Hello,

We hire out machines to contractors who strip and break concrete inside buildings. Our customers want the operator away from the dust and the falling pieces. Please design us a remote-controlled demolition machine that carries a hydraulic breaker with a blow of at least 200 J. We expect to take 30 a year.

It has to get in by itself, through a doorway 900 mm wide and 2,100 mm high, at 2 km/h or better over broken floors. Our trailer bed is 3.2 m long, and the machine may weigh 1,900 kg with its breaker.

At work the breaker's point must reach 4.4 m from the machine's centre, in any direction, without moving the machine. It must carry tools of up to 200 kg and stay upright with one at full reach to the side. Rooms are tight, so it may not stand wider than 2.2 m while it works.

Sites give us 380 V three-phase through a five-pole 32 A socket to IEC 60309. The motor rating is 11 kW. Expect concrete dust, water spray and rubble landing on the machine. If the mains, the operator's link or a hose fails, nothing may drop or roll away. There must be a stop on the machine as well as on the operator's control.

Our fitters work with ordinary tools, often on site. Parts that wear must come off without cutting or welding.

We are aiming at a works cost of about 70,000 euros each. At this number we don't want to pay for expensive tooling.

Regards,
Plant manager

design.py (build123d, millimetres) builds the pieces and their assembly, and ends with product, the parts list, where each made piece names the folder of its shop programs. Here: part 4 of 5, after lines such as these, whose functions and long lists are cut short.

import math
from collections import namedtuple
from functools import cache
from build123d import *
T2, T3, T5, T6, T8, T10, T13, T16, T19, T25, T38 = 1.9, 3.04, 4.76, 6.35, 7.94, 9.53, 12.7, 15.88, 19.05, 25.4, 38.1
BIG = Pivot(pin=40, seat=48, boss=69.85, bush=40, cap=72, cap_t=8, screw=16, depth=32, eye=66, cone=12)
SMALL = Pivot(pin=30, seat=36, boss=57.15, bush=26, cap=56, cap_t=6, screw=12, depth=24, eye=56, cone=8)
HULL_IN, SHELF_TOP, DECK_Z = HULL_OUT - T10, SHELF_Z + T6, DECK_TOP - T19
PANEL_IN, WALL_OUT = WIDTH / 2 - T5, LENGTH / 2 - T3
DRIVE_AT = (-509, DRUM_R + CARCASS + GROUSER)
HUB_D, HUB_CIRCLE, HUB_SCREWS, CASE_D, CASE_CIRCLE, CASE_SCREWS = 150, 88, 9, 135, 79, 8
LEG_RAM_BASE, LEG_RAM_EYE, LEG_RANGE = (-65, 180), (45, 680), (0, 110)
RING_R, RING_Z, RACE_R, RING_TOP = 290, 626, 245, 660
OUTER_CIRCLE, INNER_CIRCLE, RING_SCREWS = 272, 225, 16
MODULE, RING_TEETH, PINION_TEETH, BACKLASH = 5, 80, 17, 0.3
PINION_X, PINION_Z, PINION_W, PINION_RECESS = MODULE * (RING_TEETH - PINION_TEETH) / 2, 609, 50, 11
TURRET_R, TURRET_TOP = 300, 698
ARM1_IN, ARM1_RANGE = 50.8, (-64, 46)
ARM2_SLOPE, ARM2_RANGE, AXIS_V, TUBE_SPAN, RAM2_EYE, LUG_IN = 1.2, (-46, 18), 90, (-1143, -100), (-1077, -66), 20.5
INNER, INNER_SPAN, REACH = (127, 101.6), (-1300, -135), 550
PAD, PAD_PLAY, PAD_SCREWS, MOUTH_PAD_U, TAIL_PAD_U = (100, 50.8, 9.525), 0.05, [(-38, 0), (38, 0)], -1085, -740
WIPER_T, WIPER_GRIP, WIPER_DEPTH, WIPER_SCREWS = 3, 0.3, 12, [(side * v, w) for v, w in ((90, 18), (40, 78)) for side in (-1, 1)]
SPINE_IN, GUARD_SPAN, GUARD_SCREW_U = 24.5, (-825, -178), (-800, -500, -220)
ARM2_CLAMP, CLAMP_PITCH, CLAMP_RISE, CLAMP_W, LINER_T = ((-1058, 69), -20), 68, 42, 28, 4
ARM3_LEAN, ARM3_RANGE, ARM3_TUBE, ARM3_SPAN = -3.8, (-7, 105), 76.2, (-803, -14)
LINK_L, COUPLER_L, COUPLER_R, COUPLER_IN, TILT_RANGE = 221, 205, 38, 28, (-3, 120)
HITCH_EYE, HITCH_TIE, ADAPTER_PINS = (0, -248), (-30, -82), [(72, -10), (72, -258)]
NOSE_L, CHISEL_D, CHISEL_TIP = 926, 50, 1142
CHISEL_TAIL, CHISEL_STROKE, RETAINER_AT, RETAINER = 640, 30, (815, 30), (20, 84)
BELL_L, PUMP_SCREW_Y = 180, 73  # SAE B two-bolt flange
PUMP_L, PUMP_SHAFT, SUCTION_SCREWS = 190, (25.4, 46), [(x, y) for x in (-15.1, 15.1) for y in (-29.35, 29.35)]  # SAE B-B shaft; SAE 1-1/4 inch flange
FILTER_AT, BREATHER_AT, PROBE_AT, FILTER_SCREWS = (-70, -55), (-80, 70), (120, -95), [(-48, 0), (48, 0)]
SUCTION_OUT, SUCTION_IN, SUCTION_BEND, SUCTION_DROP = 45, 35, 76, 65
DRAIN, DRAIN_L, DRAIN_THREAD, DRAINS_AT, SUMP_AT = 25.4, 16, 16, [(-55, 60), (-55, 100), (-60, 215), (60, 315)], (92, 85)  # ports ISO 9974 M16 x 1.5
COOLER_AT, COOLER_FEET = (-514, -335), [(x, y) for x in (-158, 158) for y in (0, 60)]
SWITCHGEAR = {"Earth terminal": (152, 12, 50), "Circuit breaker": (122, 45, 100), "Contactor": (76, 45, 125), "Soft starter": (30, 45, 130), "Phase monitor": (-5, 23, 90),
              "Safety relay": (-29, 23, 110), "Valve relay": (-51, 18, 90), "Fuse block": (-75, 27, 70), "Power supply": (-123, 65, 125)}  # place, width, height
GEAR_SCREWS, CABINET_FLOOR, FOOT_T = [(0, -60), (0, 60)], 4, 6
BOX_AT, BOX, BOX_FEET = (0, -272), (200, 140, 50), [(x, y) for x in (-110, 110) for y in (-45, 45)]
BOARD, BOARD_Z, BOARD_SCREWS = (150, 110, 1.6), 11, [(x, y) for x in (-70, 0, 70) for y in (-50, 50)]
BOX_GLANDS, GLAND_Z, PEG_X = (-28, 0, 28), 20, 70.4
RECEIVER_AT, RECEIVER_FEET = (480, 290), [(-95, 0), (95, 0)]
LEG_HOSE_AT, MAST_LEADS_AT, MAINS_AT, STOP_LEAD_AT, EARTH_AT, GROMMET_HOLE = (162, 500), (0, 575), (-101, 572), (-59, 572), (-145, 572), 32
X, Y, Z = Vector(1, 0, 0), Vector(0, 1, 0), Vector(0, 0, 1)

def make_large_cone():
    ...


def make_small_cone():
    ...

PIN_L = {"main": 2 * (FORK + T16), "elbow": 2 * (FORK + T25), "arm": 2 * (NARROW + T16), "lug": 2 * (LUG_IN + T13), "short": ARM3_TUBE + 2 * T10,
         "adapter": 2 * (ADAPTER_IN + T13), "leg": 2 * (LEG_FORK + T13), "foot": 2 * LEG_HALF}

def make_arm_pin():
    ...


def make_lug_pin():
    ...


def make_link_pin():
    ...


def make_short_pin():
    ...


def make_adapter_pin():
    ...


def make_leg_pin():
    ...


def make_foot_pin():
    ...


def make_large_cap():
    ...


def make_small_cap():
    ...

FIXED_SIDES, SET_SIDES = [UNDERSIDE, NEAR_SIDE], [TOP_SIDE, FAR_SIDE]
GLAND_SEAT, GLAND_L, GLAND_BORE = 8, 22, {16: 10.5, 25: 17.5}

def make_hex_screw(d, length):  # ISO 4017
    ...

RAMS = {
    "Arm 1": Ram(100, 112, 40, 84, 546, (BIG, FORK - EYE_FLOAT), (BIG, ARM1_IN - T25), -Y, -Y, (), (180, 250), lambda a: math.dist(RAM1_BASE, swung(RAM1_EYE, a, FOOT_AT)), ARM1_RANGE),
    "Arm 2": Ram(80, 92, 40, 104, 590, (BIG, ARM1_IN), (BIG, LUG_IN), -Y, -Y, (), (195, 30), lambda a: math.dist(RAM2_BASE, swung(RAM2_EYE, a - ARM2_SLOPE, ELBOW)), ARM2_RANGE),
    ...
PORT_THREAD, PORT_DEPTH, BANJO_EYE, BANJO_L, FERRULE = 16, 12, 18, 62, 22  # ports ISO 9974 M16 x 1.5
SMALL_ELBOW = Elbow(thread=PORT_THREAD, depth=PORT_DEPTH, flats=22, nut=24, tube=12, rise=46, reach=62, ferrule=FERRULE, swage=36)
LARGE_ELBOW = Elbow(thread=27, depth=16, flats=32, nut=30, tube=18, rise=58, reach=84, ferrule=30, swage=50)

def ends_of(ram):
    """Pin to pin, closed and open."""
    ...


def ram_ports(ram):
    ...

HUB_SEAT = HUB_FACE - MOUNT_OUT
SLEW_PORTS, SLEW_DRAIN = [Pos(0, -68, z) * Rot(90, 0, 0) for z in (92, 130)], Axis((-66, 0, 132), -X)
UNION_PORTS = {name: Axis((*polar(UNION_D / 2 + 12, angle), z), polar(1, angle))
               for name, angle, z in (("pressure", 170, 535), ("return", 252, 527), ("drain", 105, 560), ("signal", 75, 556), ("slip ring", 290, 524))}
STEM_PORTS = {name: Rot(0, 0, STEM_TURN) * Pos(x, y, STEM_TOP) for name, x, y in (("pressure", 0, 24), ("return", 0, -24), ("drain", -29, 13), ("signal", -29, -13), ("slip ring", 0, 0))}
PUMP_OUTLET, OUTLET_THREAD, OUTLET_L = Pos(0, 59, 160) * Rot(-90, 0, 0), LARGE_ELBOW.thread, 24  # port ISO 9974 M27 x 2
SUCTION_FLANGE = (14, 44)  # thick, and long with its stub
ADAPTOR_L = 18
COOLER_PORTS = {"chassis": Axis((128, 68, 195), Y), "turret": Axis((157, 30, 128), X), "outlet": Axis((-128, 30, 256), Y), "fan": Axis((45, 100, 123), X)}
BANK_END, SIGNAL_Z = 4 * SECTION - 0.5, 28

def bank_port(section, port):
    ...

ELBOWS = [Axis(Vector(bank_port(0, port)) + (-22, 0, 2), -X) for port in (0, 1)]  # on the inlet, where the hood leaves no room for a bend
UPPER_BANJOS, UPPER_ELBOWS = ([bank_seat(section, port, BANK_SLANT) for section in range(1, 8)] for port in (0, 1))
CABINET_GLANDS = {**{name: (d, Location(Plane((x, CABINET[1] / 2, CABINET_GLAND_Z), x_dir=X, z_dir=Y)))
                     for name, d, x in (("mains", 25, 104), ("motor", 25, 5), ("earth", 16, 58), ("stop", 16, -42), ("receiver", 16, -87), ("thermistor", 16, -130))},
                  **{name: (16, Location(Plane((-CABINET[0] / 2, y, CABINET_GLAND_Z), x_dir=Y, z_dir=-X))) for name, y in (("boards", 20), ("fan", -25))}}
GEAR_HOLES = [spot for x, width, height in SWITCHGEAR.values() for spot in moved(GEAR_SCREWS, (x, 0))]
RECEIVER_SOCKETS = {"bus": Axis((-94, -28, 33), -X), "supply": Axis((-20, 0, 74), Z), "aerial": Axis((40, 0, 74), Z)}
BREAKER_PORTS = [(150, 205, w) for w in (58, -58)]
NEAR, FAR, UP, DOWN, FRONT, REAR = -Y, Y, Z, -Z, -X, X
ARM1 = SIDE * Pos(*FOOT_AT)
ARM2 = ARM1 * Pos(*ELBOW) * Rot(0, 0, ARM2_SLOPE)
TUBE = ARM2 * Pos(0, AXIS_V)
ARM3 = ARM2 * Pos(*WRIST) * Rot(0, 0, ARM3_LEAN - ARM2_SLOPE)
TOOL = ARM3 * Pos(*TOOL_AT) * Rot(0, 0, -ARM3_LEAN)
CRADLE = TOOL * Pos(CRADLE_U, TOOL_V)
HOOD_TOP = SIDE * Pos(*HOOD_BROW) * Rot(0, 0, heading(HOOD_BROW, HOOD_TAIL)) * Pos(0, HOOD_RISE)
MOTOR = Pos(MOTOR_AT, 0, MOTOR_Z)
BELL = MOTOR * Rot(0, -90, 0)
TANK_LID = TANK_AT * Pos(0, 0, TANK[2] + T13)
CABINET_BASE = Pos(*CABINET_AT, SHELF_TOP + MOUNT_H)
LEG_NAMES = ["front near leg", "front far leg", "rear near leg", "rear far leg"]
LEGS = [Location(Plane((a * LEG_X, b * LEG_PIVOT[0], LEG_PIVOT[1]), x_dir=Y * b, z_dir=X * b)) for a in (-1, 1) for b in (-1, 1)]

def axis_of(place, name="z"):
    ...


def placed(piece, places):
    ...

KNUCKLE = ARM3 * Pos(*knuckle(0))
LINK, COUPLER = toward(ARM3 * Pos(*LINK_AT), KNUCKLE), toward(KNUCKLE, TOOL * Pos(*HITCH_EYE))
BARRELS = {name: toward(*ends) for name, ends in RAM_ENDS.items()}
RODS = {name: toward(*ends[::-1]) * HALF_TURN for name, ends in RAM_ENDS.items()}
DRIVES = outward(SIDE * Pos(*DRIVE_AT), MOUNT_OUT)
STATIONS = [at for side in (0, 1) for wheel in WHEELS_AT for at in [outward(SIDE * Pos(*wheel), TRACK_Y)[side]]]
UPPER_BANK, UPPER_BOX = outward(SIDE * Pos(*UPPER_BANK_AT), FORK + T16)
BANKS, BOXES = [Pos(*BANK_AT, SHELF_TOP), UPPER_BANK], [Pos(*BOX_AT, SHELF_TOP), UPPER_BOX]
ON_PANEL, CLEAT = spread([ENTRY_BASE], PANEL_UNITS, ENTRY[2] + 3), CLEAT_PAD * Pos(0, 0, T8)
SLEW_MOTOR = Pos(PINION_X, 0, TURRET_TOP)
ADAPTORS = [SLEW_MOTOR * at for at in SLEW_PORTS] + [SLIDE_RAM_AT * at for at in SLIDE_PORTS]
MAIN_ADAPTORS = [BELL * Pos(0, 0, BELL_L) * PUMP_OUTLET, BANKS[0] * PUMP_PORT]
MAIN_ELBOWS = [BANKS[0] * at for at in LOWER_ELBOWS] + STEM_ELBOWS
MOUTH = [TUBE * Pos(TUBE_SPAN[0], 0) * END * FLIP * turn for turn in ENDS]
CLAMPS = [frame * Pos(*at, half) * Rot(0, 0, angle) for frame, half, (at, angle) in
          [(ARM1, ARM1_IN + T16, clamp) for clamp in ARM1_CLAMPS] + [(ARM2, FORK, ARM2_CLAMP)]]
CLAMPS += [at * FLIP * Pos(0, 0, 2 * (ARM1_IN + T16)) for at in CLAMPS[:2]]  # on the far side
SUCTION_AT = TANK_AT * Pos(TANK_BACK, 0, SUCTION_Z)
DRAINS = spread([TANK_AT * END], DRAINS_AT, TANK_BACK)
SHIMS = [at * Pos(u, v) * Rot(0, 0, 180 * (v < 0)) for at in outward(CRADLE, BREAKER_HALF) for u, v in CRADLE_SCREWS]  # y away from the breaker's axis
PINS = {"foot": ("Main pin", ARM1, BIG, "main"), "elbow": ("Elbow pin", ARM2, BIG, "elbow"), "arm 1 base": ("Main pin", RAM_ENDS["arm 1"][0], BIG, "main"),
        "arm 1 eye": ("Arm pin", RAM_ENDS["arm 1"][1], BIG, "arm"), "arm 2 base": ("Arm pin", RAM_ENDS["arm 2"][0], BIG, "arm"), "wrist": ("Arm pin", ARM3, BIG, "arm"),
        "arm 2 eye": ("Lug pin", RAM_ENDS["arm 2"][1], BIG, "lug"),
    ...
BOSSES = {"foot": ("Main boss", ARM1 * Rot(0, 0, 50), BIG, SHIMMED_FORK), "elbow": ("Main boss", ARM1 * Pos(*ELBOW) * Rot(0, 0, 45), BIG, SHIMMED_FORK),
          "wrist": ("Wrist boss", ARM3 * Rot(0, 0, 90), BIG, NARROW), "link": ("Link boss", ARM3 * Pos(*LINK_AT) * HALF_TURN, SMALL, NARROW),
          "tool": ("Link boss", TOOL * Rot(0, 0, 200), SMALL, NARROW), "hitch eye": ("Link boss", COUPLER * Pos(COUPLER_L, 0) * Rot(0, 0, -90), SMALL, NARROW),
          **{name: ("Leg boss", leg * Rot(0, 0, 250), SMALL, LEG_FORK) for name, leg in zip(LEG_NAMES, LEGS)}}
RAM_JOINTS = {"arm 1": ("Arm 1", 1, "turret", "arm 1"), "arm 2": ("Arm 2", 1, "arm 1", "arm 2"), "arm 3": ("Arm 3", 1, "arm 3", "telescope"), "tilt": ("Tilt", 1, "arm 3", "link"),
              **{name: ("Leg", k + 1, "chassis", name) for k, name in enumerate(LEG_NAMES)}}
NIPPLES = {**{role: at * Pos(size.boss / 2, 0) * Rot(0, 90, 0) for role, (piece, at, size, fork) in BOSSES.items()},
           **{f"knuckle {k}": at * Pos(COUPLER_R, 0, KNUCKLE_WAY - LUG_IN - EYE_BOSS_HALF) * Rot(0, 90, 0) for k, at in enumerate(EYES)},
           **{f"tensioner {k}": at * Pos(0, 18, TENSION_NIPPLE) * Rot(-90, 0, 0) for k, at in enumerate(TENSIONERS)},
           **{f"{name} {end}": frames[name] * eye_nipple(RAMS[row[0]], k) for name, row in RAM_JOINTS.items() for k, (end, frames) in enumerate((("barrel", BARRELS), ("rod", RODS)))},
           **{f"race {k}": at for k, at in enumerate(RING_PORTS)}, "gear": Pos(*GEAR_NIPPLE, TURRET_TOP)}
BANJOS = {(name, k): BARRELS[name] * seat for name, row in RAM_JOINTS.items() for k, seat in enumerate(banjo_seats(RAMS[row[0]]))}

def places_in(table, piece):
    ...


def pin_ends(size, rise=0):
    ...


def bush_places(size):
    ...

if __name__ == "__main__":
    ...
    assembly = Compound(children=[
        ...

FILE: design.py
        *placed(make_arm_pin(), places_in(PINS, "Arm pin")),  # Arm pin
        *placed(make_lug_pin(), places_in(PINS, "Lug pin")),  # Lug pin
        *placed(make_link_pin(), places_in(PINS, "Link pin")),  # Link pin
        *placed(make_short_pin(), places_in(PINS, "Short pin")),  # Short pin
        *placed(make_adapter_pin(), places_in(PINS, "Adapter pin")),  # Adapter pin
        *placed(make_leg_pin(), places_in(PINS, "Leg pin")),  # Leg pin
        *placed(make_foot_pin(), places_in(PINS, "Foot pin")),  # Foot pin
        *placed(make_large_cone(), pin_ends(BIG)),  # Large cone
        *placed(make_small_cone(), pin_ends(SMALL)),  # Small cone
        *placed(make_large_cap(), pin_ends(BIG)),  # Large cap
        *placed(make_small_cap(), pin_ends(SMALL)),  # Small cap
        *placed(make_hex_screw(BIG.screw, 35), pin_ends(BIG, BIG.cap_t)),  # Large cap screw
        *placed(make_hex_screw(SMALL.screw, 25), pin_ends(SMALL, SMALL.cap_t)),  # Small cap screw
    ])

    # ------------------------------------------------------------ order of assembly, with each copy's body and joins

    # Every screw is set with medium thread lock against the breaker's shaking.
    bodies, joins = {"chassis": []}, []

    def one(piece, *numbers):
        return [f"{piece}-{k}" for k in numbers or [1]]

    def run(piece, count, lot=0):
        """The lot-th set of count copies."""
        return one(piece, *range(lot * count + 1, (lot + 1) * count + 1))

    def put(body, copies, way=None, travel=0, more=None, **joined):
        """A step. body is one name, or a name for each copy; weld=[...] or press=[...] joins each copy to those named."""
        for copy, name in zip(copies, [body] * len(copies) if isinstance(body, str) else body):
            bodies.setdefault(name, []).append(copy)
            joins.extend([copy, other, kind] for kind, others in joined.items() for other in others)
        return {"put": copies, **({"from": way, "travel": travel} if way else {}), **(more or {})}

    def built(name, steps, way=None, travel=0, **more):
        """A group that is built aside and then put in."""
        return [{"group": name, "steps": steps}, {"put": ["@" + name], **({"from": way, "travel": travel} if way else {}), **more}]

    def number(table, role, column):
        return [key for key, row in table.items() if row[column] == table[role][column]].index(role) + 1

    def pinned(role, body):
        piece, at, size, length = PINS[role]
        way, kind, k = axis_of(at), "Large" if size is BIG else "Small", number(PINS, role, 2)
        room = 40 if length == "foot" else 8
        return [put(body, one(piece, number(PINS, role, 0)), -way, PIN_L[length] + room), put(body, one(kind + " cone", k), way, room + size.cone),
                put(body, one(kind + " cap", k), way, room), put(body, one(kind + " cap screw", k), way, room + 1.7 * size.screw)]

    def boss_of(role):
        return one(BOSSES[role][0], number(BOSSES, role, 0))

    def nipple(role, body, travel=8):
        return put(body, one("Grease nipple", list(NIPPLES).index(role) + 1), axis_of(NIPPLES[role]), travel)

    def bushed(role, body):
        piece, at, size, fork = BOSSES[role]
        near, far = run("Large bush" if size is BIG else "Small bush", 2, number(BOSSES, role, 2) - 1)
        return [put(body, [near], axis_of(at), size.bush + 2, press=boss_of(role)), put(body, [far], -axis_of(at), size.bush + 2, press=boss_of(role)), nipple(role, body)]

    def ram_of(joint):
        piece, k = RAM_JOINTS[joint][:2]
        return one(piece + " barrel", k) + one(piece + " rod", k)

    def cylinder(name, way, travel):
        halves = [name + " barrel", name + " rod"]
        fittings = [put(halves[0], one("Banjo fitting", k + 1), axis_of(at), 15) for k, ((joint, end), at) in enumerate(BANJOS.items()) if joint == name]
        return built(name + " cylinder", [put(halves, ram_of(name)), *(nipple(half, half) for half in halves), *fittings], way, travel)

    def clamped(body, k):
        way = axis_of(CLAMPS[k])
        lined = [put(body, run("Hose clamp", 1, k)), put(body, run("Clamp liner", 1, k), -way, 10, glue=run("Hose clamp", 1, k))]
        return [put(body, run("Clamp spacer", 2, k), way, 30), *built(f"clamp {k + 1}", lined, way, 30), put(body, run("Clamp screw", 2, k), way, 60)]

    def boxed(body, k, way):
        board = [put(body, run("Driver box", 1, k)), put(body, run("Valve driver board", 1, k), way, 50), put(body, run("Board screw", 6, k), way, 45),
                 put(body, run("Driver box lid", 1, k), way, 20), put(body, run("Lid screw", 4, k), way, 12)]
        return [*built(f"driver box {k + 1}", board, way, 300), put(body, run("Mounting screw", 4, 2 + k), way, 20)]

    OUT, LENGTHWISE, FRAME = [NEAR, FAR], [FRONT, REAR], "chassis"
    hull, shelves, walls = run("Hull side", 2), one("Near shelf") + one("Far shelf"), one("Front wall") + one("Rear wall")
    order = [put(FRAME, one("Hull floor"))]
    order += [put(FRAME, hull[k:k + 1], OUT[k], 30, weld=one("Hull floor")) for k in (0, 1)]
    order += [put(FRAME, run("Cross axle", 2), NEAR, 530, weld=hull)]
    for k in (0, 1):
        order += [put(FRAME, one("Front sleeve", k + 1) + one("Rear sleeve", k + 1), OUT[k], 140, weld=hull[k:k + 1]), put(FRAME, shelves[k:k + 1], OUT[k], 30, weld=hull[k:k + 1]),
                  put(FRAME, run("Deck rib", 2, k), OUT[k], 200, weld=[hull[k], shelves[k]]), put(FRAME, one("Deck bar", k + 1), UP, 30, weld=hull[k:k + 1])]
    for k, way in enumerate(LENGTHWISE):
        inner, webs = one("Bracket plate", k + 1), run("Bracket web", 2, k)
        order += [put(FRAME, walls[k:k + 1], way, 90, weld=hull + shelves + one("Hull floor"))]
        # An outrigger bracket is welded and bored as a unit, and then welded to the hull.
        order += built(f"bracket {k + 1}", [put(FRAME, inner, weld=hull + one("Hull floor")), *(put(FRAME, [web], way, 30, weld=inner) for web in webs),
                                            put(FRAME, one("Bracket plate", k + 3), way, 30, weld=webs)], way, 30)
        joins += [[*webs, "weld"]]
    for k, panel in enumerate(one("Near panel") + one("Far panel")):
        order += built(panel[:-2].lower(), [put(FRAME, [panel]), put(FRAME, run("Hatch tab", 2, k), -OUT[k], 50, weld=[panel])], OUT[k], 50)
        joins += [[panel, other, "weld"] for other in walls + [shelves[k]] + run("Deck rib", 2, k)]
    # Here the welded hull is faced and tapped for the deck. Mast and entry guard follow.
    guard, rear_plates = run("Entry cheek", 2), one("Bracket plate", 2, 4)
    order += [put(FRAME, one("Cleat pad"), REAR, 30, weld=rear_plates[1:]), put(FRAME, one("Mast panel"), UP, 30, weld=rear_plates[:1]), put(FRAME, one("Entry duct"), UP, 200, weld=walls[1:] + one("Mast panel")),
              *(put(FRAME, guard[k:k + 1], OUT[k], 30, weld=one("Mast panel") + rear_plates[1:]) for k in (0, 1)),
              put(FRAME, one("Mast"), REAR, 30, weld=rear_plates[1:] + guard[1:]), put(FRAME, one("Mast top"), UP, 30, weld=one("Mast"))]
    order += [put(FRAME, one("Grommet", *numbers), way, 15, snap=[wall]) for numbers, way, wall in zip(((1, 2), (3, 4, 5, 6, 7)), LENGTHWISE, walls)]

    for k, (name, leg) in enumerate(zip(LEG_NAMES, LEGS)):
        across, out, (near, far) = axis_of(leg), axis_of(leg, "x"), run("Leg side", 2, k)
        inside = boss_of(name) + one("Lower leg cover", k + 1) + one("Upper leg cover", k + 1)
        order += cylinder(name, out, 200) + pinned(name + " base", FRAME)
        order += built(name, [put(name, [far]), put(name, inside, across, 30, weld=[far]), put(name, [near], across, 30, weld=inside),
                              put(name, one("Foot", k + 1), out + UP, 40, weld=[near, far]), put(name, one("Heel strip", k + 1), out, 20), put(name, run("Heel screw", 2, k), out, 20), *bushed(name, name)], out, 200)
        order += pinned(name, FRAME) + pinned(name + " eye", name)

    TRACK_NAMES = ["near track", "far track"]
    WHEEL_NAMES = [f"{side} {wheel}" for side in ("near", "far") for wheel in ("front wheel", "middle wheel", "idler")]
    for k, (name, out) in enumerate(zip(TRACK_NAMES, OUT)):
        inner, outer, between = one("Beam side", k + 1), one("Beam side", k + 3), [f"{piece}-{k + 1}" for piece in ("Beam sole", "Beam top", "Tension stop")] + one("Beam top", k + 3)
        steps = [put(FRAME, inner), *(put(FRAME, [copy], out, 30, weld=inner) for copy in between), put(FRAME, outer, out, 30, weld=between),
                 put(FRAME, one("Wheel housing", 3 * k + 1, 3 * k + 2), out, 80, weld=inner + outer), put(FRAME, one("Motor spacer", k + 1), -out, 30, weld=inner),
                 put(FRAME, one("Motor plate", k + 1), -out, 30, weld=one("Motor spacer", k + 1)), put(FRAME, one("Track tensioner", k + 1), REAR, 390),
                 put(FRAME, one("Idler slider", k + 1), REAR, 240), put(FRAME, one("Wheel housing", 3 * k + 3), out, 80, press=one("Idler slider", k + 1)),  # pressed in through the guide
                 put(FRAME, one("Slider screw", k + 1), out, 40), nipple(f"tensioner {k}", FRAME, 30)]
        outer_wheels = []
        for n in range(3 * k, 3 * k + 3):
            wheel = WHEEL_NAMES[n]
            bearing = lambda m, way: put([FRAME, wheel], one("Bearing outer ring", m) + one("Bearing inner ring", m), way, 70)
            steps += [bearing(2 * n + 2, -out), put(wheel, one("Wheel axle", n + 1), out, 130), bearing(2 * n + 1, out)]
            for m, way in ((2 * n + 1, out), (2 * n + 2, -out)):
                joins += [[f"Bearing outer ring-{m}", f"Wheel housing-{n + 1}", "press"], [f"Bearing inner ring-{m}", f"Wheel axle-{n + 1}", "press"]]
                (outer_wheels if m % 2 else steps).extend([*built(f"wheel {m}", [put(wheel, one("Road wheel", m)), put(wheel, one("Tyre", m), way, 60, overmould=one("Road wheel", m))], way, 60),
                                                           put(wheel, one("Hub cap", m), way, 20), put(wheel, one("Hub screw", m), way, 30)])
        steps += [put([FRAME, name], one("Travel motor", k + 1) + one("Travel hub", k + 1), out, 250), put(FRAME, run("Travel motor screw", CASE_SCREWS, k), -out, 30),
                  put(name, one("Sprocket", k + 1), out, 110),
                  put(FRAME, one("Track", k + 1), more={"in_place": "wound"}),  # endless: levered over the sprocket's teeth with the idler let back
                  *outer_wheels, put(name, one("Drive drum", k + 1), out, 90), put(name, run("Drum screw", HUB_SCREWS, k), out, 85)]
        order += built(name + " unit", steps, out, 300)
        order += [put(FRAME, one("Hub cap", 13 + k, 15 + k), out, 70), put(FRAME, one("Hub screw", 13 + k, 15 + k), out, 70)]

    order += built("power pack", [put([FRAME, "pump shaft"], one("Electric motor") + one("Motor shaft")), put("pump shaft", one("Coupling"), FRONT, 80), put(FRAME, one("Bell housing"), FRONT, 170),
                                  *(put(FRAME, one("Bell screw", *pair_of), more={"path": [REAR * 42, way * 120]}) for pair_of, way in zip(((2, 3), (1, 4)), OUT)),
                                  put([FRAME, "pump shaft"], one("Pump") + one("Pump shaft"), FRONT, 50), put(FRAME, run("Pump screw", 2), FRONT, 40),
                                  put(FRAME, one("Pressure adaptor"), FAR, 20), put(FRAME, run("Motor rail", 2), DOWN, 30),
                                  *(put(FRAME, one("Motor screw", k + 1, k + 3), more={"path": [UP * 37, way * 80]}) for k, way in enumerate(OUT))], UP, 450)
    order += [put(FRAME, run("Rail screw", 4), DOWN, 30), put(FRAME, one("Suction flange"), FRONT, 20), put(FRAME, run("Suction screw", 4), FRONT, 35)]
    tank_ends = one("Tank front") + one("Tank back")
    piped = [put(FRAME, tank_ends[1:], weld=one("Tank floor") + tank_ends[:1]), put(FRAME, one("Suction pipe"), FRONT, 60, weld=tank_ends[1:]), put(FRAME, run("Drain spigot", len(DRAINS)), REAR, 30, weld=tank_ends[1:])]

    order += built("tank", [put(FRAME, one("Tank floor")), put(FRAME, one("Drain spigot", len(DRAINS) + 1), DOWN, 20, weld=one("Tank floor")), put(FRAME, tank_ends[:1], UP, 30, weld=one("Tank floor")),
                            *built("tank back", piped, UP, 350), put(FRAME, one("Tank lid"), UP, 30, weld=tank_ends),
                            put(FRAME, one("Tank cover"), UP, 20), put(FRAME, run("Tank cover screw", 6), UP, 20), put(FRAME, one("Drain plug"), DOWN, 15), put(FRAME, run("Drain adaptor", len(DRAINS)), REAR, 15),
                            put(FRAME, one("Return filter"), UP, 210), put(FRAME, run("Filter screw", 2), UP, 25), put(FRAME, one("Breather") + one("Temperature sensor"), UP, 170)], UP, 420)
    gear = [f"{name}-1" for name in SWITCHGEAR]
    order += [put(FRAME, run("Tank screw", 4), UP, 420), *built("belly", [put(FRAME, one("Belly guard")), put(FRAME, run("Belly rib", 2), UP, 130, weld=one("Belly guard"))], DOWN, 130), put(FRAME, run("Belly screw", 4), DOWN, 20),
              put(FRAME, one("Oil cooler"), more={"path": [FAR * 30, UP * 320]}), put(FRAME, run("Mounting screw", 4, 4), UP, 320),
              *built("lower valves", [put(FRAME, one("Valve bank")), put(FRAME, one("Pressure sensor"), REAR, 15)], UP, 300), put(FRAME, run("Mounting screw", 4), UP, 20),
              put(FRAME, run("Large elbow", 2), more={"path": [UP * 18, FAR * 50, UP * 300]}), put(FRAME, one("Pressure adaptor", 2), UP, 300), *boxed(FRAME, 0, UP),
              put(FRAME, run("Cabinet mount", 4), UP, 20),
              *built("cabinet", [put(FRAME, one("Cabinet")), put(FRAME, gear, UP, 230), put(FRAME, run("Switchgear screw", len(GEAR_HOLES)), UP, 12)], UP, 300),
              put(FRAME, run("Mounting screw", 4, 5), UP, 20), put(FRAME, run("Large gland", 2) + run("Small gland", 4), more={"path": [FAR * 25, UP * 150]}), put(FRAME, one("Small gland", 5, 6), FRONT, 15),
              *(put(FRAME, one(f"Earth {piece}"), FRONT, 15) for piece in ("washer", "lug", "screw")), put(FRAME, one("Cabinet lid"), UP, 70), put(FRAME, run("Lid screw", 4, 2), UP, 12),
              put(FRAME, one("Radio receiver"), UP, 320), put(FRAME, one("Mounting screw", 25, 26), UP, 20),
              *built("entry box", [put(FRAME, one("Entry box")), put(FRAME, one("Large gland", 3) + one("Small gland", 7), FRONT, 15)], REAR, 220), put(FRAME, run("Entry screw", 4), REAR, 200),
              *built("entry lid", [put(FRAME, one("Entry lid")), put(FRAME, one("Power inlet") + one("Emergency stop button"), REAR, 20), put(FRAME, one("Mounting screw", *range(27, 31)), REAR, 20)], REAR, 120),
              put(FRAME, run("Lid screw", 4, 3), REAR, 120), put(FRAME, one("Cable cleat"), REAR, 60), put(FRAME, run("Cleat screw", 2), REAR, 60),
              put(FRAME, one("Work light") + one("Aerial"), UP, 30), put(FRAME, run("Light screw", 2), UP, 20)]

    cheeks = run("Turret cheek", 2)
    slew_drive = [put(["turret", "pinion"], one("Slew motor") + one("Slew shaft")), put("pinion", one("Pinion"), DOWN, 50), put("pinion", one("Pinion washer"), DOWN, 20), put("pinion", one("Pinion screw"), DOWN, 30)]
    order += built("turret", [
        put("turret", one("Turret plate")), put("turret", cheeks, UP, 30, weld=one("Turret plate")), put("turret", one("Turret tray"), REAR, 500, weld=one("Turret plate") + cheeks),
        put("turret", run("Hood lug", 2), UP, 40, weld=one("Turret tray")), put([FRAME, "turret"], one("Slew inner ring") + one("Slew outer ring"), DOWN, 40),
        put("turret", run("Outer ring screw", RING_SCREWS), DOWN, 75), *(nipple(role, "turret") for role in ("race 0", "race 1", "gear")),
        *built("slew drive", slew_drive, UP, 520), put("turret", run("Slew motor screw", 4), UP, 40), put("turret", run("Hose adaptor", 2), NEAR, 40),
        put(FRAME, one("Deck"), DOWN, 40), put(FRAME, run("Inner ring screw", RING_SCREWS), DOWN, 50),
        *built("union", [put([FRAME, "turret"], one("Rotary union") + one("Union stem")), put("turret", one("Stem seal"), UP, 120, press=one("Union stem"))], DOWN, 200),
        put(FRAME, run("Union screw", 4), DOWN, 35), put("turret", one("Union driver"), more={"path": [FRONT * 80, UP * 150]}), put("turret", run("Driver screw", 4), UP, 25),
        put("turret", run("Large elbow", 2, 1), more={"path": [UP * 18, FAR * 22, UP * 400]}), put("turret", one("Turret valve bank"), NEAR, 220), put("turret", run("Mounting screw", 4, 1), NEAR, 20),
        put("turret", one("Banjo fitting", *(len(BANJOS) + k + 1 for k in range(len(UPPER_BANJOS)))), NEAR, 20), put("turret", run("Small elbow", len(UPPER_ELBOWS)), NEAR, 20), *boxed("turret", 1, FAR)], UP, 520)
    order += [put(FRAME, run("Deck screw", 3, k) + run("Deck screw", 3, k + 2), more={"path": [UP * 50, way * 300]}) for k, way in enumerate(OUT)]
    for k, way in enumerate(LENGTHWISE):
        order += [put(FRAME, one("Deck cover", k + 1), more={"path": [UP * 40, way * 30, NEAR * 800]}), put(FRAME, run("Cover screw", 2, k), UP, 15), put(FRAME, run("Cover screw", 2, k + 2), way, 15),
                  put(FRAME, one("Hatch", k + 1), OUT[k], 20), put(FRAME, run("Hatch screw", 2, k), OUT[k], 15)]

    back_web, bosses = one("Arm 1 back"), boss_of("foot") + boss_of("elbow")
    inside = back_web + one("Arm 1 shin") + one("Arm 1 brow") + bosses
    joins += [[*one(web), other, "weld"] for web, others in (("Arm 1 back", bosses[1:]), ("Arm 1 shin", back_web + bosses[:1]), ("Arm 1 brow", back_web + bosses[1:])) for other in others]
    order += cylinder("arm 1", UP, 150) + pinned("arm 1 base", "turret")
    joins += [[doubler, *back_web, "weld"] for doubler in run("Arm 1 doubler", 2)]
    near_side = [put("arm 1", one("Arm 1 side"), weld=inside), put("arm 1", one("Arm 1 doubler"), FAR, 30, weld=one("Arm 1 side"))]
    order += built("arm 1", [put("arm 1", one("Arm 1 side", 2)), *(put("arm 1", [copy], NEAR, 180, weld=one("Arm 1 side", 2)) for copy in inside + one("Arm 1 doubler", 2)),
                             *built("arm 1 near side", near_side, NEAR, 60),
                             *bushed("foot", "arm 1"), *bushed("elbow", "arm 1"), *(step for k in (0, 1, 3, 4) for step in clamped("arm 1", k))], FRONT, 250)
    order += [put("turret", run("Pivot shim", 2), FRONT, 90)] + pinned("foot", "turret") + pinned("arm 1 eye", "arm 1") + cylinder("arm 2", axis_of(BARRELS["arm 2"], "x"), 200) + pinned("arm 2 base", "arm 1")

    AHEAD, ABOVE, halves = -axis_of(ARM2, "x"), axis_of(ARM2, "y"), one("Upper tube half") + one("Lower tube half")
    slide = [put("telescope", one("Inner tube")), put("telescope", one("Bulkhead"), AHEAD, 30, weld=one("Inner tube")),
             *(put("telescope", one("Head plate", k + 1), OUT[k], 30, weld=one("Inner tube") + one("Bulkhead")) for k in (0, 1))]
    run_out = dict.fromkeys(one("Inner tube") + one("Bulkhead") + run("Head plate", 2), AHEAD * REACH)
    guides, setting, mouth = [], [], []
    for k, (copy, (side, across)) in enumerate(zip(run("Fixed carrier", 2) + run("Adjusting carrier", 2), FIXED_SIDES + SET_SIDES)):
        way = axis_of(TUBE * side)
        padded = [put("arm 2", [copy]), put("arm 2", run("Wear pad", 2, k), -way, 20), put("arm 2", run("Pad screw", 4, k), -way, 20)]
        guides += built(f"carrier {k + 1}", padded, AHEAD, 470)
        screws = put("arm 2", run("Carrier screw", 2, k), way, 25)
        if k < len(FIXED_SIDES):
            guides += [screws]
        else:
            setting += [put("arm 2", one("Carrier shim", k + 1 - len(FIXED_SIDES)), more={"path": [AHEAD * 470, way * 40], "aside": run_out}), screws]
    for k, half in enumerate(MOUTH):
        mouth += [*(put("arm 2", one(piece, k + 1), axis_of(half, "y"), 90) for piece in ("Wiper", "Wiper plate")), put("arm 2", run("Wiper screw", len(WIPER_SCREWS), k), AHEAD, 20)]
    arm2 = [put("arm 2", halves[1:]), put("arm 2", halves[:1], ABOVE, 30, weld=halves[1:]), put("arm 2", one("Tube end"), -AHEAD, 30, weld=halves), put("arm 2", one("Mouth collar"), AHEAD, 30, weld=halves),
            *(put("arm 2", one("Arm 2 cheek", k + 1), OUT[k], 30, weld=halves) for k in (0, 1)), put("arm 2", run("Cylinder lug", 2), -ABOVE, 30, weld=halves[1:] + one("Mouth collar")),
            put("arm 2", run("Spine side", 2), ABOVE, 70, weld=halves[:1]), put("arm 2", one("Spine top"), ABOVE, 70, weld=run("Spine side", 2)),
            put(["arm 2", "telescope"], one("Telescope barrel") + one("Telescope rod"), AHEAD, 1120), put("arm 2", run("Telescope screw", 4), -AHEAD, 35), put("arm 2", run("Hose adaptor", 2, 1), -AHEAD, 20),
            *guides, *built("telescope", slide, AHEAD, 1200), *setting, put("telescope", one("Rod screw"), AHEAD, 45), *mouth,
            put("arm 2", one("Hose guard"), ABOVE, 130), put("arm 2", run("Guard screw", 3), ABOVE, 15), *clamped("arm 2", 2)]
    order += built("arm 2", arm2, UP, 200) + [put("arm 2", run("Pivot shim", 2, 1), REAR, 90)] + pinned("elbow", "arm 2") + pinned("arm 2 eye", "arm 2")

    tube, ends = one("Arm 3 tube"), [("Arm 3 head", boss_of("wrist")), ("Arm 3 foot", boss_of("link") + boss_of("tool"))]
    arm3 = [put("arm 3", tube), put("arm 3", one("Hose strap"), NEAR, 40, weld=tube)]
    for piece, tubes in ends:
        arm3 += [*(put("arm 3", one(piece, k + 1), OUT[k], 30, weld=tube) for k in (0, 1)), put("arm 3", tubes, NEAR, 100, weld=run(piece, 2))]
    joins += [[*tube, *boss_of(role), "weld"] for role in ("wrist", "link")]
    arm3 += [put("arm 3", one("Arm 3 doubler", k + 1), -axis_of(ARM3, "x"), 130, weld=one("Arm 3 head", k + 1) + tube + boss_of("wrist")) for k in (0, 1)]
    arm3 += [step for role in ("wrist", "link", "tool") for step in bushed(role, "arm 3")]
    arm3 += cylinder("arm 3", REAR, 120) + pinned("arm 3 base", "arm 3") + cylinder("tilt", FRONT, 100) + pinned("tilt base", "arm 3")
    plates, last = run("Coupler plate", 2), len(bush_places(SMALL))
    coupler = [put("coupler", boss_of("hitch eye")), *(put("coupler", plates[k:k + 1], OUT[k], 40, weld=boss_of("hitch eye")) for k in (0, 1)),
               *(put("coupler", one("Eye boss", k + 1), OUT[k], 40, weld=plates[k:k + 1]) for k in (0, 1)), *bushed("hitch eye", "coupler"),
               *(put("coupler", one("Small bush", last + k + 1), OUT[k], 30, press=one("Eye boss", k + 1)) for k in (0, 1)),
               *(nipple(f"knuckle {k}", "coupler") for k in (0, 1))]
    arm3 += built("coupler", coupler, DOWN, 100) + [put("link", one("Curved link", k + 1), OUT[k], 30) for k in (0, 1)] + pinned("link", "link") + pinned("knuckle", "link")
    arm3 += built("hitch", [put("tool", one("Hitch web")), *(put("tool", one("Hitch plate", k + 1), OUT[k], 30, weld=one("Hitch web")) for k in (0, 1))], REAR, 150)
    arm3 += pinned("tool", "tool") + pinned("hitch eye", "tool") + pinned("tie", "tool")
    cradle = [put("tool", one("Cradle flange")), put("tool", run("Cradle side", 2), REAR, 30, weld=one("Cradle flange"))]
    for k in (0, 1):
        cradle += [put("tool", run("Cradle rib", 2, k), OUT[k], 50, weld=one("Cradle side", k + 1) + one("Cradle flange")), put("tool", run("Screw guard", 4, k), OUT[k], 30, weld=one("Cradle side", k + 1))]
    cradle += [put(["tool", "tool", "chisel"], one("Breaker") + one("Chisel retainer") + one("Chisel"), UP, 300), put("tool", one("Retainer lock"), UP, 110, press=one("Breaker")),
               *(put("tool", one("Cradle shim", k + 1), axis_of(at, "y"), 70) for k, at in enumerate(SHIMS)), *(put("tool", run("Breaker screw", 4, k), OUT[k], 50) for k in (0, 1))]
    arm3 += built("adapter", [put("tool", one("Adapter flange")), put("tool", run("Adapter plate", 2), FRONT, 30, weld=one("Adapter flange"))], REAR, 160)
    arm3 += pinned("adapter 0", "tool") + pinned("adapter 1", "tool")
    arm3 += built("breaker", cradle, REAR, 60) + [put("tool", run("Flange screw", 6), FRONT, 60)]
    arm3 += [put("tool", one("Flange nut", 2 - k, 4 - k, 6 - k), more={"path": [REAR * 25, way * 60]}) for k, way in enumerate(OUT)]
    order += built("arm 3", arm3, FRONT, 1200) + pinned("wrist", "telescope") + pinned("arm 3 eye", "telescope")

    sides = one("Near hood") + one("Far hood")
    order += built("hood", [put("turret", one("Hood roof")), *(put("turret", sides[k:k + 1], OUT[k], 30, weld=one("Hood roof")) for k in (0, 1)),
                            *(put("turret", one("Door nut", k + 1, k + 3), -OUT[k], 20, press=sides[k:k + 1]) for k in (0, 1))], UP, 430)
    for k, door in enumerate(run("Hood door", 2)):
        order += [put("turret", one("Hood screw", k + 1, k + 3), OUT[k], 15),
                  *built(f"door {k + 1}", [put("turret", [door]), put("turret", run("Door hook", 2, k), -OUT[k], 20, weld=[door]), put("turret", one("Warning sign", k + 1), OUT[k], 20, glue=[door])], path=[UP * 18, OUT[k] * 30]),
                  put("turret", one("Door screw", k + 1, k + 3), OUT[k], 15)]
    order += [put("control box", one("Control box"), UP, 50)]

    # ------------------------------------------------------------ joints and drives

    def hinge(name, on, place, angles=None, axis=Y, moves=None):
        return {"name": name, "type": "hinge", "on": on, "moves": moves or name, "at": place.position, "axis": axis, **({"range": angles} if angles else {})}

    joints = [hinge("slew", FRAME, Pos(0, 0, RING_Z), axis=Z, moves="turret"), hinge("pinion", "turret", Pos(PINION_X, 0, TURRET_TOP), axis=Z),
              hinge("pump shaft", FRAME, MOTOR * Pos(-5, 0, 0), axis=X), hinge("arm 1", "turret", ARM1, ARM1_RANGE), hinge("arm 2", "arm 1", ARM2, ARM2_RANGE),
              {"name": "telescope", "type": "slide", "on": "arm 2", "moves": "telescope", "at": (TUBE * Pos(MOUTH_PAD_U, 0)).position, "axis": AHEAD, "range": [0, REACH]},
              hinge("arm 3", "telescope", ARM3, ARM3_RANGE), hinge("tilt", "arm 3", TOOL, TILT_RANGE, moves="tool"), hinge("link", "arm 3", LINK), hinge("coupler", "link", KNUCKLE),
              {"name": "chisel", "type": "slide", "on": "tool", "moves": "chisel", "at": (CRADLE * Pos(NOSE_L - 30, 0)).position, "axis": axis_of(CRADLE, "x"), "range": [-CHISEL_STROKE, 0],
               "holds_by": "load"},  # the work pushes it in, and the breaker's piston strikes it out
              *(hinge(name, FRAME, leg, LEG_RANGE, -axis_of(leg)) for name, leg in zip(LEG_NAMES, LEGS)),
              *(hinge(name, FRAME, at * Pos(0, 0, HUB_SEAT), axis=NEAR) for name, at in zip(TRACK_NAMES, DRIVES)), *(hinge(name, FRAME, at, axis=NEAR) for name, at in zip(WHEEL_NAMES, STATIONS)),
              {"name": "control box", "type": "slide", "on": "turret", "moves": "control box", "at": (HOOD_TOP * Pos(120, T3, 130)).position, "axis": UP, "range": [0, 300], "loose": True}]
    loops, stops = [{"between": ["coupler", "tool"], "at": (TOOL * Pos(*HITCH_EYE)).position, "axis": Y}], []
    for name, (piece, k, base, eye) in RAM_JOINTS.items():
        ram, barrel = RAMS[piece], BARRELS[name]
        joints += [hinge(name + " barrel", base, barrel, axis=axis_of(barrel)),
                   {"name": name + " stroke", "type": "slide", "on": name + " barrel", "moves": name + " rod", "at": (barrel * Pos(ram.length - 20, 0)).position,
                    "axis": axis_of(barrel, "x"), "range": [end - ram.span(0) for end in ends_of(ram)]}]
        loops += [{"between": [name + " rod", eye], "at": RODS[name].position, "axis": axis_of(barrel)}]
    stops += [{"joint": "telescope", "at": end, "between": ["Telescope barrel-1", "Telescope rod-1"]} for end in (0, REACH)]
    stops += [{"joint": "chisel", "at": end, "between": [piece, "Chisel-1"]} for end, piece in ((-CHISEL_STROKE, "Breaker-1"), (0, "Chisel retainer-1"))]

    def drive(joint, by, rated, speed, relief=200):
        """rated at 180 bar, peak at the relief valves' 200; load-holding valves and spring brakes hold each axis.

        The port reliefs of arm 1's bore side, of arm 3 and of tilt stand at 130 bar, which caps the last two. The axes share 40 l/min, so each has its full speed only alone."""
        return {"joint": joint, "by": by, "rated": round(rated * min(relief / 180, 1)), "peak": round(rated * relief / 180), "speed": speed, "brake": True}

    drives = [drive("slew", ["Slew motor-1", "Slew shaft-1"], 3000, 20), drive("arm 1", ram_of("arm 1"), 16000, 20), drive("arm 2", ram_of("arm 2"), 30000, 18),
              drive("telescope", ["Telescope barrel-1", "Telescope rod-1"], 35000, 100), drive("arm 3", ram_of("arm 3"), 12000, 30, 130), drive("tilt", ram_of("tilt"), 6500, 40, 130),
              *(drive(name, ram_of(name), 7800, 22) for name in LEG_NAMES),
              *(drive(name, one("Travel motor", k + 1) + one("Travel hub", k + 1), 900, 300) for k, name in enumerate(TRACK_NAMES))]
    couples = [{"follows": "pinion", "drive": "slew", "ratio": -RING_TEETH / PINION_TEETH, "between": ["Pinion-1", "Slew inner ring-1"]},
               *({"follows": name, "drive": TRACK_NAMES[n // 3], "between": [f"Tyre-{2 * n + 1}", f"Sprocket-{n // 3 + 1}"], "belt": f"Track-{n // 3 + 1}"} for n, name in enumerate(WHEEL_NAMES))]

    # ------------------------------------------------------------ hoses and cables

    def stations(way):
        """way: a body's name, then its points. An Axis is a point with its direction; the others take theirs from their neighbours."""
        rows, body = [], FRAME
        for item in way:
            if isinstance(item, str):
                body = item
            else:
                rows.append((body, item.position, item.direction) if isinstance(item, Axis) else (body, Vector(item), None))
        return [(body, at, given or (after[1] - before[1]).normalized()) for (body, at, given), before, after in zip(rows, rows[:1] + rows, rows[1:] + rows[-1:])]

    def cable(d, *way, finish="black rubber"):
        return {"d": d, "finish": finish, "through": stations(way)}

    def beside(way, across, deep=0):
        """A way in a bundle: moved square to itself in the plane of the arm, and deeper."""
        return [item for body, at, along in stations(way) for item in (body, Axis(at + Y.cross(along).normalized() * across + Y * deep, along))]

    def lane(points, by):
        return [Vector(point) + by for point in points]

    def on(place, point, along):
        return Axis(point, along).located(place)

    def valve(bank, section, k):
        return on(BANKS[bank], bank_port(section, k), Z)

    def upper_valve(section, k):
        """Out of the banjo or the elbow on a working port."""
        return ["turret", banjo_tail(UPPER_BANK * UPPER_BANJOS[section - 1]) if k == 0 else elbow_tail(SMALL_ELBOW, UPPER_BANK * UPPER_ELBOWS[section - 1])]

    def banjo_tail(seat):
        return on(seat, (BANJO_L, 0, BANJO_EYE / 2), X)

    def elbow_tail(size, seat):
        return on(seat, (size.reach, 0, size.rise), X)

    def banjo_end(name, k):
        return [name + " barrel", banjo_tail(BANJOS[name, k]).reverse()]

    ferrules = []

    def swaged(d, port, body=FRAME):
        """Out of a port through a straight hose end, in whose nut and ferrule the hose can't bend."""
        way = [port, Axis(port.position + port.direction * (2.5 * d + 8), port.direction)]
        ferrules.append(cable(d + 6, body, *way, finish="zinc steel"))
        return way

    def nose(seat, length=ADAPTOR_L):
        return on(seat, (0, 0, length), Z)

    def banjo(name, k, along):
        """Into the side of a cylinder's port: 0 at its base, 1 at its rod."""
        ram, along = RAMS[RAM_JOINTS[name][0]], Vector(along).normalized()
        return [name + " barrel", Axis((BARRELS[name] * Pos(ram_ports(ram)[k] - ram.port * 8)).position - along * 11, along)]

    def box_plug(box, side, k):
        """From a plug on the board, out through its gland."""
        return [on(BOXES[box], (side * x, BOX_GLANDS[k], GLAND_Z), X * side) for x in (BOARD[0] / 2 - 4, BOX[0] / 2 + 14)]

    def back(way):
        return [item.reverse() if isinstance(item, Axis) else item for item in way[::-1]]

    def terminal(name, y=0, x=0):
        place, width, height = SWITCHGEAR[name]
        return on(CABINET_BASE, (place + x, y, CABINET_FLOOR + height - 20 * (abs(y) > 23)), Z)

    def gland(name):
        """Out of the cabinet."""
        return [on(CABINET_BASE * CABINET_GLANDS[name][1], (0, 0, z), Z) for z in (-GLAND_SEAT, GLAND_L)]

    def signal_port(bank, end):
        return on(BANKS[bank], (end * (BANK_END + 12), 0, SIGNAL_Z), X * end)

    def receiver(name):
        return RECEIVER_SOCKETS[name].located(Pos(*RECEIVER_AT, SHELF_TOP))

    def drain(k):
        return on(DRAINS[k], (0, 0, DRAIN_L + ADAPTOR_L), -Z)

    def cooler(name):
        return COOLER_PORTS[name].located(Pos(*COOLER_AT, SHELF_TOP))

    def behind_panel(k):
        return on(ON_PANEL[k], (0, 0, 0), -Z)

    def jumper(d, a, b):
        return cable(d, a, (a.position + b.position) / 2 + Z * (abs(a.position.Z - b.position.Z) / 2 + min((a.position - b.position).length / 2, 40)), b.reverse())

    def spiral(d, *way):
        rows, seam = stations(way), []
        for (body, a, out), (other, b, into) in zip(rows, rows[1:]):
            span = Edge.make_spline([a, b], [out, into])
            steps = 4 * round(span.length / WRAP_PITCH)
            for k in range(steps):
                at, along = span @ (k / steps), span % (k / steps)
                radial = Y.cross(along).normalized().rotate(Axis((0, 0, 0), along), 90 * k)
                seam += [body if 2 * k < steps else other, Axis(at + radial * (d / 2 - 0.5), along.cross(radial) * math.pi * d + along * WRAP_PITCH)]
        return [cable(d, *way, finish="dark grey plastic"), cable(3, *seam)]

    # The clamps on the arms only guide the hoses, which slide in them as the joints move. From the last clamp on they hang free, with the slack for full reach.
    # Outside diameters. Arms and tilt have DN10 for their 30 to 40 l/min; telescope, slew, tracks and outriggers DN6; breaker and pump DN12.
    HOSE, ARM_HOSE, TOOL_HOSE, MAIN_HOSE, RETURN_HOSE, LEG_HOSE, SIGNAL_HOSE, SUCTION_HOSE, EARTH_WIRE = 13, 17, 19, 19, 25, 12, 9, 48, "#8fbf2a plastic"
    LAY, WRAP_PITCH, IN_CLAMP = ARM_HOSE + 0.6, 48, (0, 0, (CLAMP_RISE - LINER_T) / 2)
    NEAR_FOOT = ["turret", Axis((-40, -150, 735), -X), (-140, -150, 735), (-240, -146, 768)]
    NEAR_ARM = ["arm 1", (-305, -120, 860), (-320, -100, 965), on(CLAMPS[1], IN_CLAMP, Y), (-308, -106, 1235), (-277, -98, 1360), on(CLAMPS[0], IN_CLAMP, Y)]
    NEAR_ELBOW = [(-182, -136, 1595), "arm 2", (-182, -138, 1705), (-255, -116, 1785), *(on(ARM2, (u, 165, 88), -X) for u in (GUARD_SPAN[1] - 20, GUARD_SPAN[0])),
                  (-1150, -96, 1745), on(CLAMPS[2], IN_CLAMP, (-0.3, -1, 0))]
    DROP = ["arm 3", Axis((-1288, -122, 1545), (-0.15, -0.15, -1)), (-1280, -140, 1345), (-1225, -150, 1155), Axis((-1165, -150, 1010), (0.4, 0, -1))]
    FAR_FOOT = ["turret", Axis((-20, 150, 735), -X), (-140, 150, 737), (-240, 142, 770)]
    FAR_ARM = ["arm 1", (-305, 120, 860), (-320, 102, 965), on(CLAMPS[4], IN_CLAMP, -Y), (-308, 108, 1235), (-277, 102, 1360), on(CLAMPS[3], IN_CLAMP, -Y)]

    def near_side(section, k, *points):
        """One of the six hoses that run up the near side of arm 1, three abreast in two layers."""
        return [*upper_valve(section, k), *points, *beside(NEAR_FOOT + NEAR_ARM, (2 - section) * LAY, (0.5 - k) * LAY)]

    def onward(section, k, count=None):
        """Four of them go on along arm 2, two abreast."""
        return beside(["arm 1", NEAR_ARM[-1], *NEAR_ELBOW, *DROP[:count]], (2.5 - section) * LAY, (0.5 - k) * LAY)[2:]

    def far_side(across, deep=0, count=None):
        return beside(FAR_FOOT + FAR_ARM[:count], across, deep)

    def coupling(body, start, end):
        return [body, *(Axis(at, Vector(end) - Vector(start)) for at in (start, end))]

    COUPLINGS = [coupling("arm 2", (-1385, 105, 1580), (-1432, 98, 1500)), coupling("arm 2", (-1098, -142, 1700), (-1072, -128, 1782)), coupling("arm 2", (-1244, 112, 1520), (-1258, 106, 1430))]
    arm_hoses = [
        cable(ARM_HOSE, *near_side(3, 0, (256, -183, 740), (176, -166, 710), (49, -147, 714)), *onward(3, 0, 3), (-1255, -105, 1237), (-1312, -126, 1156), (-1387, -233, 1162), (-1455, -280, 1255), (-1501, -215, 1385), (-1538, -122, 1505),
              (-1574, -79, 1595), *banjo_end("tilt", 0)),
        cable(ARM_HOSE, *near_side(3, 1, (250, -236, 783), (185, -220, 731), (70, -177, 714)), *onward(3, 1), (-1167, -223, 914), (-1283, -253, 924), (-1400, -174, 995), (-1475, -146, 1125), (-1525, -132, 1305), (-1564, -119, 1423),
              (-1632, -98, 1480), (-1697, -77, 1467), *banjo_end("tilt", 1)),
        cable(ARM_HOSE, *near_side(2, 0, (213, -197, 767), (145, -181, 739), (54, -154, 732)), *onward(2, 0), (-1115, -135, 860), (-1120, -135, 760), (-1190, -136, 700), (-1300, -136, 710), (-1365, -133, 840), (-1415, -120, 1010),
              (-1475, -90, 1170), *banjo_end("arm 3", 1)),
        cable(ARM_HOSE, *near_side(2, 1, (217, -230, 804), (154, -210, 761), (65, -178, 738)), *onward(2, 1), (-1085, -150, 837), (-1059, -155, 740), (-1115, -160, 655), (-1220, -162, 640), (-1325, -161, 705), (-1372, -155, 860),
              (-1392, -123, 1010), (-1430, -89, 1130), *banjo_end("arm 3", 0)),
        cable(HOSE, *near_side(1, 0, (193, -195, 777), (135, -180, 754), (50, -154, 749)), (-150, -82, 1560), (-85, -66, 1620), (-69, -26, 1690), (-111, 10, 1728), "arm 2", *back(swaged(HOSE, nose(ADAPTORS[2]), "arm 2"))),
        cable(HOSE, *near_side(1, 1, (191, -230, 813), (134, -210, 776), (54, -177, 755)), (-140, -105, 1562), (-72, -92, 1622), (-62, -55, 1692), (-110, -23, 1729), "arm 2", *back(swaged(HOSE, nose(ADAPTORS[3]), "arm 2"))),
        cable(ARM_HOSE, *upper_valve(6, 0), (353, -175, 744), (305, -110, 729), (283, 34, 762), (211, 128, 741), (82, 145, 719), *far_side(-LAY - 1.4, -LAY / 2, 4), (-357, 93, 1193), (-384, 96, 1266), (-406, 65, 1315), *banjo("arm 2", 0, NEAR)),
        cable(ARM_HOSE, *upper_valve(6, 1), (342, -210, 780), (319, -116, 742), (301, 31, 736), (226, 141, 727), (96, 165, 717), *far_side(-LAY - 1.4, LAY / 2), (-235, 96, 1585), (-310, 111, 1670), (-410, 108, 1655), (-460, 93, 1560), (-525, 83, 1465),
              (-640, 75, 1425), *banjo("arm 2", 1, (-0.6, -1, 0.1))),
        cable(TOOL_HOSE, *upper_valve(7, 0), (378, -173, 760), (341, -99, 735), (318, 40, 739), (240, 144, 743), (97, 158, 737), *far_side(-0.6), (-178, 114, 1595), "arm 2", (-178, 126, 1705), (-248, 109, 1785),
              *(on(ARM2, (u, 165, -90), -X) for u in (GUARD_SPAN[1], GUARD_SPAN[0])), (-1230, 105, 1725), *COUPLINGS[0], "arm 3", (-1435, 83, 1320), (-1330, 77, 1195), (-1185, 88, 1115), (-1040, 99, 1055), (-892, 68, 1001),
              (-789, -48, 932), (-818, -140, 797), "tool", (-960, -146, 722), (-1110, -115, 795), (-1240, -102, 965), (-1355, -107, 1085), (-1475, -127, 1125), (-1557, -122, 1067), (-1533, -77, 983),
              on(CRADLE, Vector(BREAKER_PORTS[0]) - X * 125, X)),
        cable(TOOL_HOSE, *upper_valve(7, 1), (365, -210, 791), (333, -134, 762), (313, 33, 762), (233, 133, 763), (98, 155, 757), *far_side(TOOL_HOSE), (-130, 88, 1551), (-30, 82, 1600), (75, 59, 1670), "arm 2", (105, 22, 1769), (40, -16, 1850),
              (-75, -41, 1862), (-215, -54, 1830), *(on(ARM2, (u, 212, 58), -X) for u in (GUARD_SPAN[1], GUARD_SPAN[0])), (-1200, -82, 1835), (-1305, -115, 1781), (-1335, -151, 1700), (-1275, -172, 1622), (-1165, -161, 1634),
              *COUPLINGS[1], (-1089, -84, 1861), (-1159, 0, 1860), (-1200, 107, 1785), (-1225, 128, 1640), *COUPLINGS[2], "arm 3", (-1200, 133, 1230), (-1070, 172, 1120),
              (-898, 152, 1046), (-738, 29, 996), (-737, -107, 885), (-833, -158, 744), "tool", (-962, -185, 697), (-1090, -181, 790), (-1185, -122, 970), (-1250, -46, 1095), (-1375, 78, 1155), (-1496, 134, 1111), (-1524, 90, 999),
              on(CRADLE, Vector(BREAKER_PORTS[1]) - X * 125, X)),
        *spiral(62, *NEAR_FOOT, "arm 1", beside(NEAR_FOOT + NEAR_ARM, 0)[7]), *spiral(48, *DROP),
    ]

    def inlet(d, k):
        return back(swaged(d, ELBOWS[k].located(UPPER_BANK), "turret"))

    def stem(name):
        return nose(STEM_PORTS[name], 0)

    turret_hoses = [
        cable(MAIN_HOSE, "turret", elbow_tail(LARGE_ELBOW, STEM_PORTS["pressure"]), (88, -82, 813), (92, -143, 838), (117, -180, 859), *inlet(MAIN_HOSE, 0)),
        cable(MAIN_HOSE, "turret", elbow_tail(LARGE_ELBOW, STEM_PORTS["return"]), (60, -118, 820), (81, -158, 857), (113, -185, 896), *inlet(MAIN_HOSE, 1)),
        cable(SIGNAL_HOSE, "turret", *swaged(SIGNAL_HOSE, SLEW_DRAIN.located(SLEW_MOTOR), "turret"), (10, 16, 822), *back(swaged(SIGNAL_HOSE, stem("drain"), "turret"))),
        cable(HOSE, *upper_valve(4, 0), (288, -179, 777), (257, -175, 769), (187, -174, 783), *back(swaged(HOSE, nose(ADAPTORS[0]), "turret"))),
        cable(HOSE, *upper_valve(4, 1), (293, -224, 800), (246, -188, 781), (179, -170, 815), *back(swaged(HOSE, nose(ADAPTORS[1]), "turret"))),
        cable(SIGNAL_HOSE, "turret", *swaged(SIGNAL_HOSE, signal_port(1, -1), "turret"), (125, -103, 885), (63, -56, 875), (16, -20, 860), (-16, 5, 828), *back(swaged(SIGNAL_HOSE, stem("signal"), "turret"))),
        cable(ARM_HOSE, *upper_valve(5, 0), (313, -172, 771), (282, -95, 760), (289, -41, 817), (329, -61, 922), (366, -64, 1012), (402, -47, 1049), *banjo("arm 1", 0, (1, 0.8, 0))),
        cable(ARM_HOSE, *upper_valve(5, 1), (317, -214, 786), (275, -146, 745), (259, -41, 753), (257, 49, 832), (245, 62, 939), (210, 64, 1024), (185, 48, 1053), *banjo("arm 1", 1, (-1, -0.8, 0))),
    ]

    # Outside the wall each outrigger hose stands in a loop, which opens as the leg goes down.
    LEG_LOOPS = [[(740, 154, 513), (757, 165, 556), (724, 216, 675), (762, 230, 726), (818, 195, 723), (838, 168, 667)],
                 [(727, 160, 518), (745, 157, 550), (796, 162, 811), (785, 154, 941), (823, 192, 984), (859, 232, 941)]]

    def leg_hose(name, section, k, *points):
        """From the lower valves through the end wall to an outrigger's cylinder."""
        end, side = (math.copysign(1, c) for c in tuple(BARRELS[name].position)[:2])
        loop = [(end * x, side * y, z) for x, y, z in LEG_LOOPS[k]]
        return cable(LEG_HOSE, valve(0, section, k), *points, Axis((end * WALL_OUT, side * LEG_HOSE_AT[0], LEG_HOSE_AT[1] + LEG_HOSE * (k - 0.5)), X * end),
                     *loop[:2], name + " barrel", *loop[2:], *back(swaged(LEG_HOSE, banjo(name, k, Y * side * 0.2 - Z)[1].reverse(), name + " barrel")))

    def travel_port(n, x):
        return back(swaged(HOSE, Axis((DRIVE_AT[0] + x, (2 * n - 1) * 107, DRIVE_AT[1]), -OUT[n])))

    chassis_hoses = [
        cable(SUCTION_HOSE, on(SUCTION_AT, (SUCTION_OUT, 0, 0), X), on(BELL, (0, 0, BELL_L + PUMP_L + SUCTION_FLANGE[1]), -Z)),
        cable(MAIN_HOSE, *swaged(MAIN_HOSE, nose(MAIN_ADAPTORS[0], OUTLET_L)), (-177, 260, 398), (-219, 350, 430), (-235, 374, 509), (-200, 353, 568), (-141, 312, 565), *back(swaged(MAIN_HOSE, nose(MAIN_ADAPTORS[1], OUTLET_L)))),
        cable(MAIN_HOSE, elbow_tail(LARGE_ELBOW, MAIN_ELBOWS[0]), (-193, 47, 515), (-227, -2, 523), (-267, -61, 524), (-306, -109, 522), (-367, -162, 519), *back(swaged(MAIN_HOSE, cooler("chassis")))),
        cable(RETURN_HOSE, cooler("outlet"), (-627, -242, 585), on(TANK_LID * Pos(*FILTER_AT), (0, -50, 32), Y)),
        # The turret has the pump's line from the carry-over plate, a free return to the cooler, and a drain of its own to the tank.
        cable(MAIN_HOSE, elbow_tail(LARGE_ELBOW, MAIN_ELBOWS[1]), (-23, 158, 485), (-53, 150, 496), (-132, 159, 526), (-179, 121, 539), (-177, 59, 539), *back(swaged(MAIN_HOSE, UNION_PORTS["pressure"]))),
        cable(RETURN_HOSE, *swaged(RETURN_HOSE, UNION_PORTS["return"]), (-76, -203, 505), (-138, -260, 469), (-214, -295, 454), *back(swaged(RETURN_HOSE, cooler("turret")))),
        cable(SIGNAL_HOSE, UNION_PORTS["drain"], (-68, 120, 564), (-153, 111, 565), (-245, 70, 547), drain(3)),
        cable(SIGNAL_HOSE, UNION_PORTS["signal"], (55, 132, 537), (130, 175, 489), (208, 209, 425), (204, 251, 369), signal_port(0, 1).reverse()),
        cable(SIGNAL_HOSE, signal_port(0, -1), (-197, 259, 371), (-209, 225, 423), (-171, 175, 479), (-151, 121, 526), (-144, 45, 562), on(BELL, (100, 0, BELL_L + 150), -X)),
        cable(HOSE, on(BELL, (0, -75, BELL_L + 130), -Y), (-156, -127, 417), (-218, -120, 434), drain(2)),
        cable(HOSE, drain(0).reverse(), (-241, -55, 256), (-238, -55, 185), (-300, -48, 139), (-410, -21, 134), (-478, -18, 143), *travel_port(0, 0)),
        cable(HOSE, drain(1).reverse(), (-236, -43, 290), (-233, -19, 209), (-291, -8, 141), (-389, -7, 126), (-474, 9, 139), *travel_port(1, 0)),
        cable(HOSE, valve(0, 1, 0), (-73, 197, 492), (-107, 109, 465), (-228, 79, 354), (-251, 22, 216), (-300, 3, 157), (-369, 1, 143), (-449, -11, 153), *travel_port(0, 25)),
        cable(HOSE, valve(0, 1, 1), (-104, 237, 509), (-164, 140, 477), (-224, 66, 366), (-245, 4, 219), (-312, -20, 139), (-419, -19, 120), (-501, -16, 137), *travel_port(0, -25)),
        cable(HOSE, valve(0, 2, 0), (-61, 183, 495), (-96, 100, 424), (-236, 85, 323), (-267, 65, 219), (-303, 37, 159), (-366, 12, 134), (-446, 12, 140), *travel_port(1, 25)),
        cable(HOSE, valve(0, 2, 1), (-90, 253, 516), (-106, 133, 472), (-217, 119, 360), (-249, 51, 213), (-307, 21, 142), (-403, 3, 117), (-493, 7, 130), *travel_port(1, -25)),
        leg_hose(LEG_NAMES[0], 3, 0, (-42, 204, 507), (-122, 89, 547), (-231, -66, 551), (-347, -145, 538), (-546, -162, 498)),
        leg_hose(LEG_NAMES[0], 3, 1, (-45, 221, 495), (-137, 102, 559), (-240, -56, 568), (-345, -148, 555), (-563, -156, 513)),
        leg_hose(LEG_NAMES[1], 4, 0, (-24, 257, 499), (-114, 276, 525), (-265, 274, 493), (-480, 206, 488), (-552, 188, 489)),
        leg_hose(LEG_NAMES[1], 4, 1, (-28, 288, 513), (-131, 280, 538), (-268, 265, 506), (-471, 195, 502), (-564, 173, 505)),
        leg_hose(LEG_NAMES[2], 6, 0, (85, 202, 508), (97, 83, 550), (127, -71, 546), (233, -159, 550), (510, -170, 547)),
        leg_hose(LEG_NAMES[2], 6, 1, (73, 206, 509), (87, 74, 557), (124, -69, 568), (236, -150, 567), (557, -157, 544)),
        leg_hose(LEG_NAMES[3], 7, 0, (161, 253, 495), (270, 254, 500), (479, 203, 487), (558, 185, 487)),
        leg_hose(LEG_NAMES[3], 7, 1, (161, 288, 498), (266, 269, 512), (473, 188, 500), (563, 160, 504)),
    ]

    def mast_lead(y, *points):
        return [*points, Axis((WALL_OUT, MAST_LEADS_AT[0] + y, MAST_LEADS_AT[1] - 3), X), *lane([(745, 0, 530), (805, 0, 486), (870, 0, 490), (899, 0, 560), (902, 0, 660), (902, 0, 860)], Y * y)]
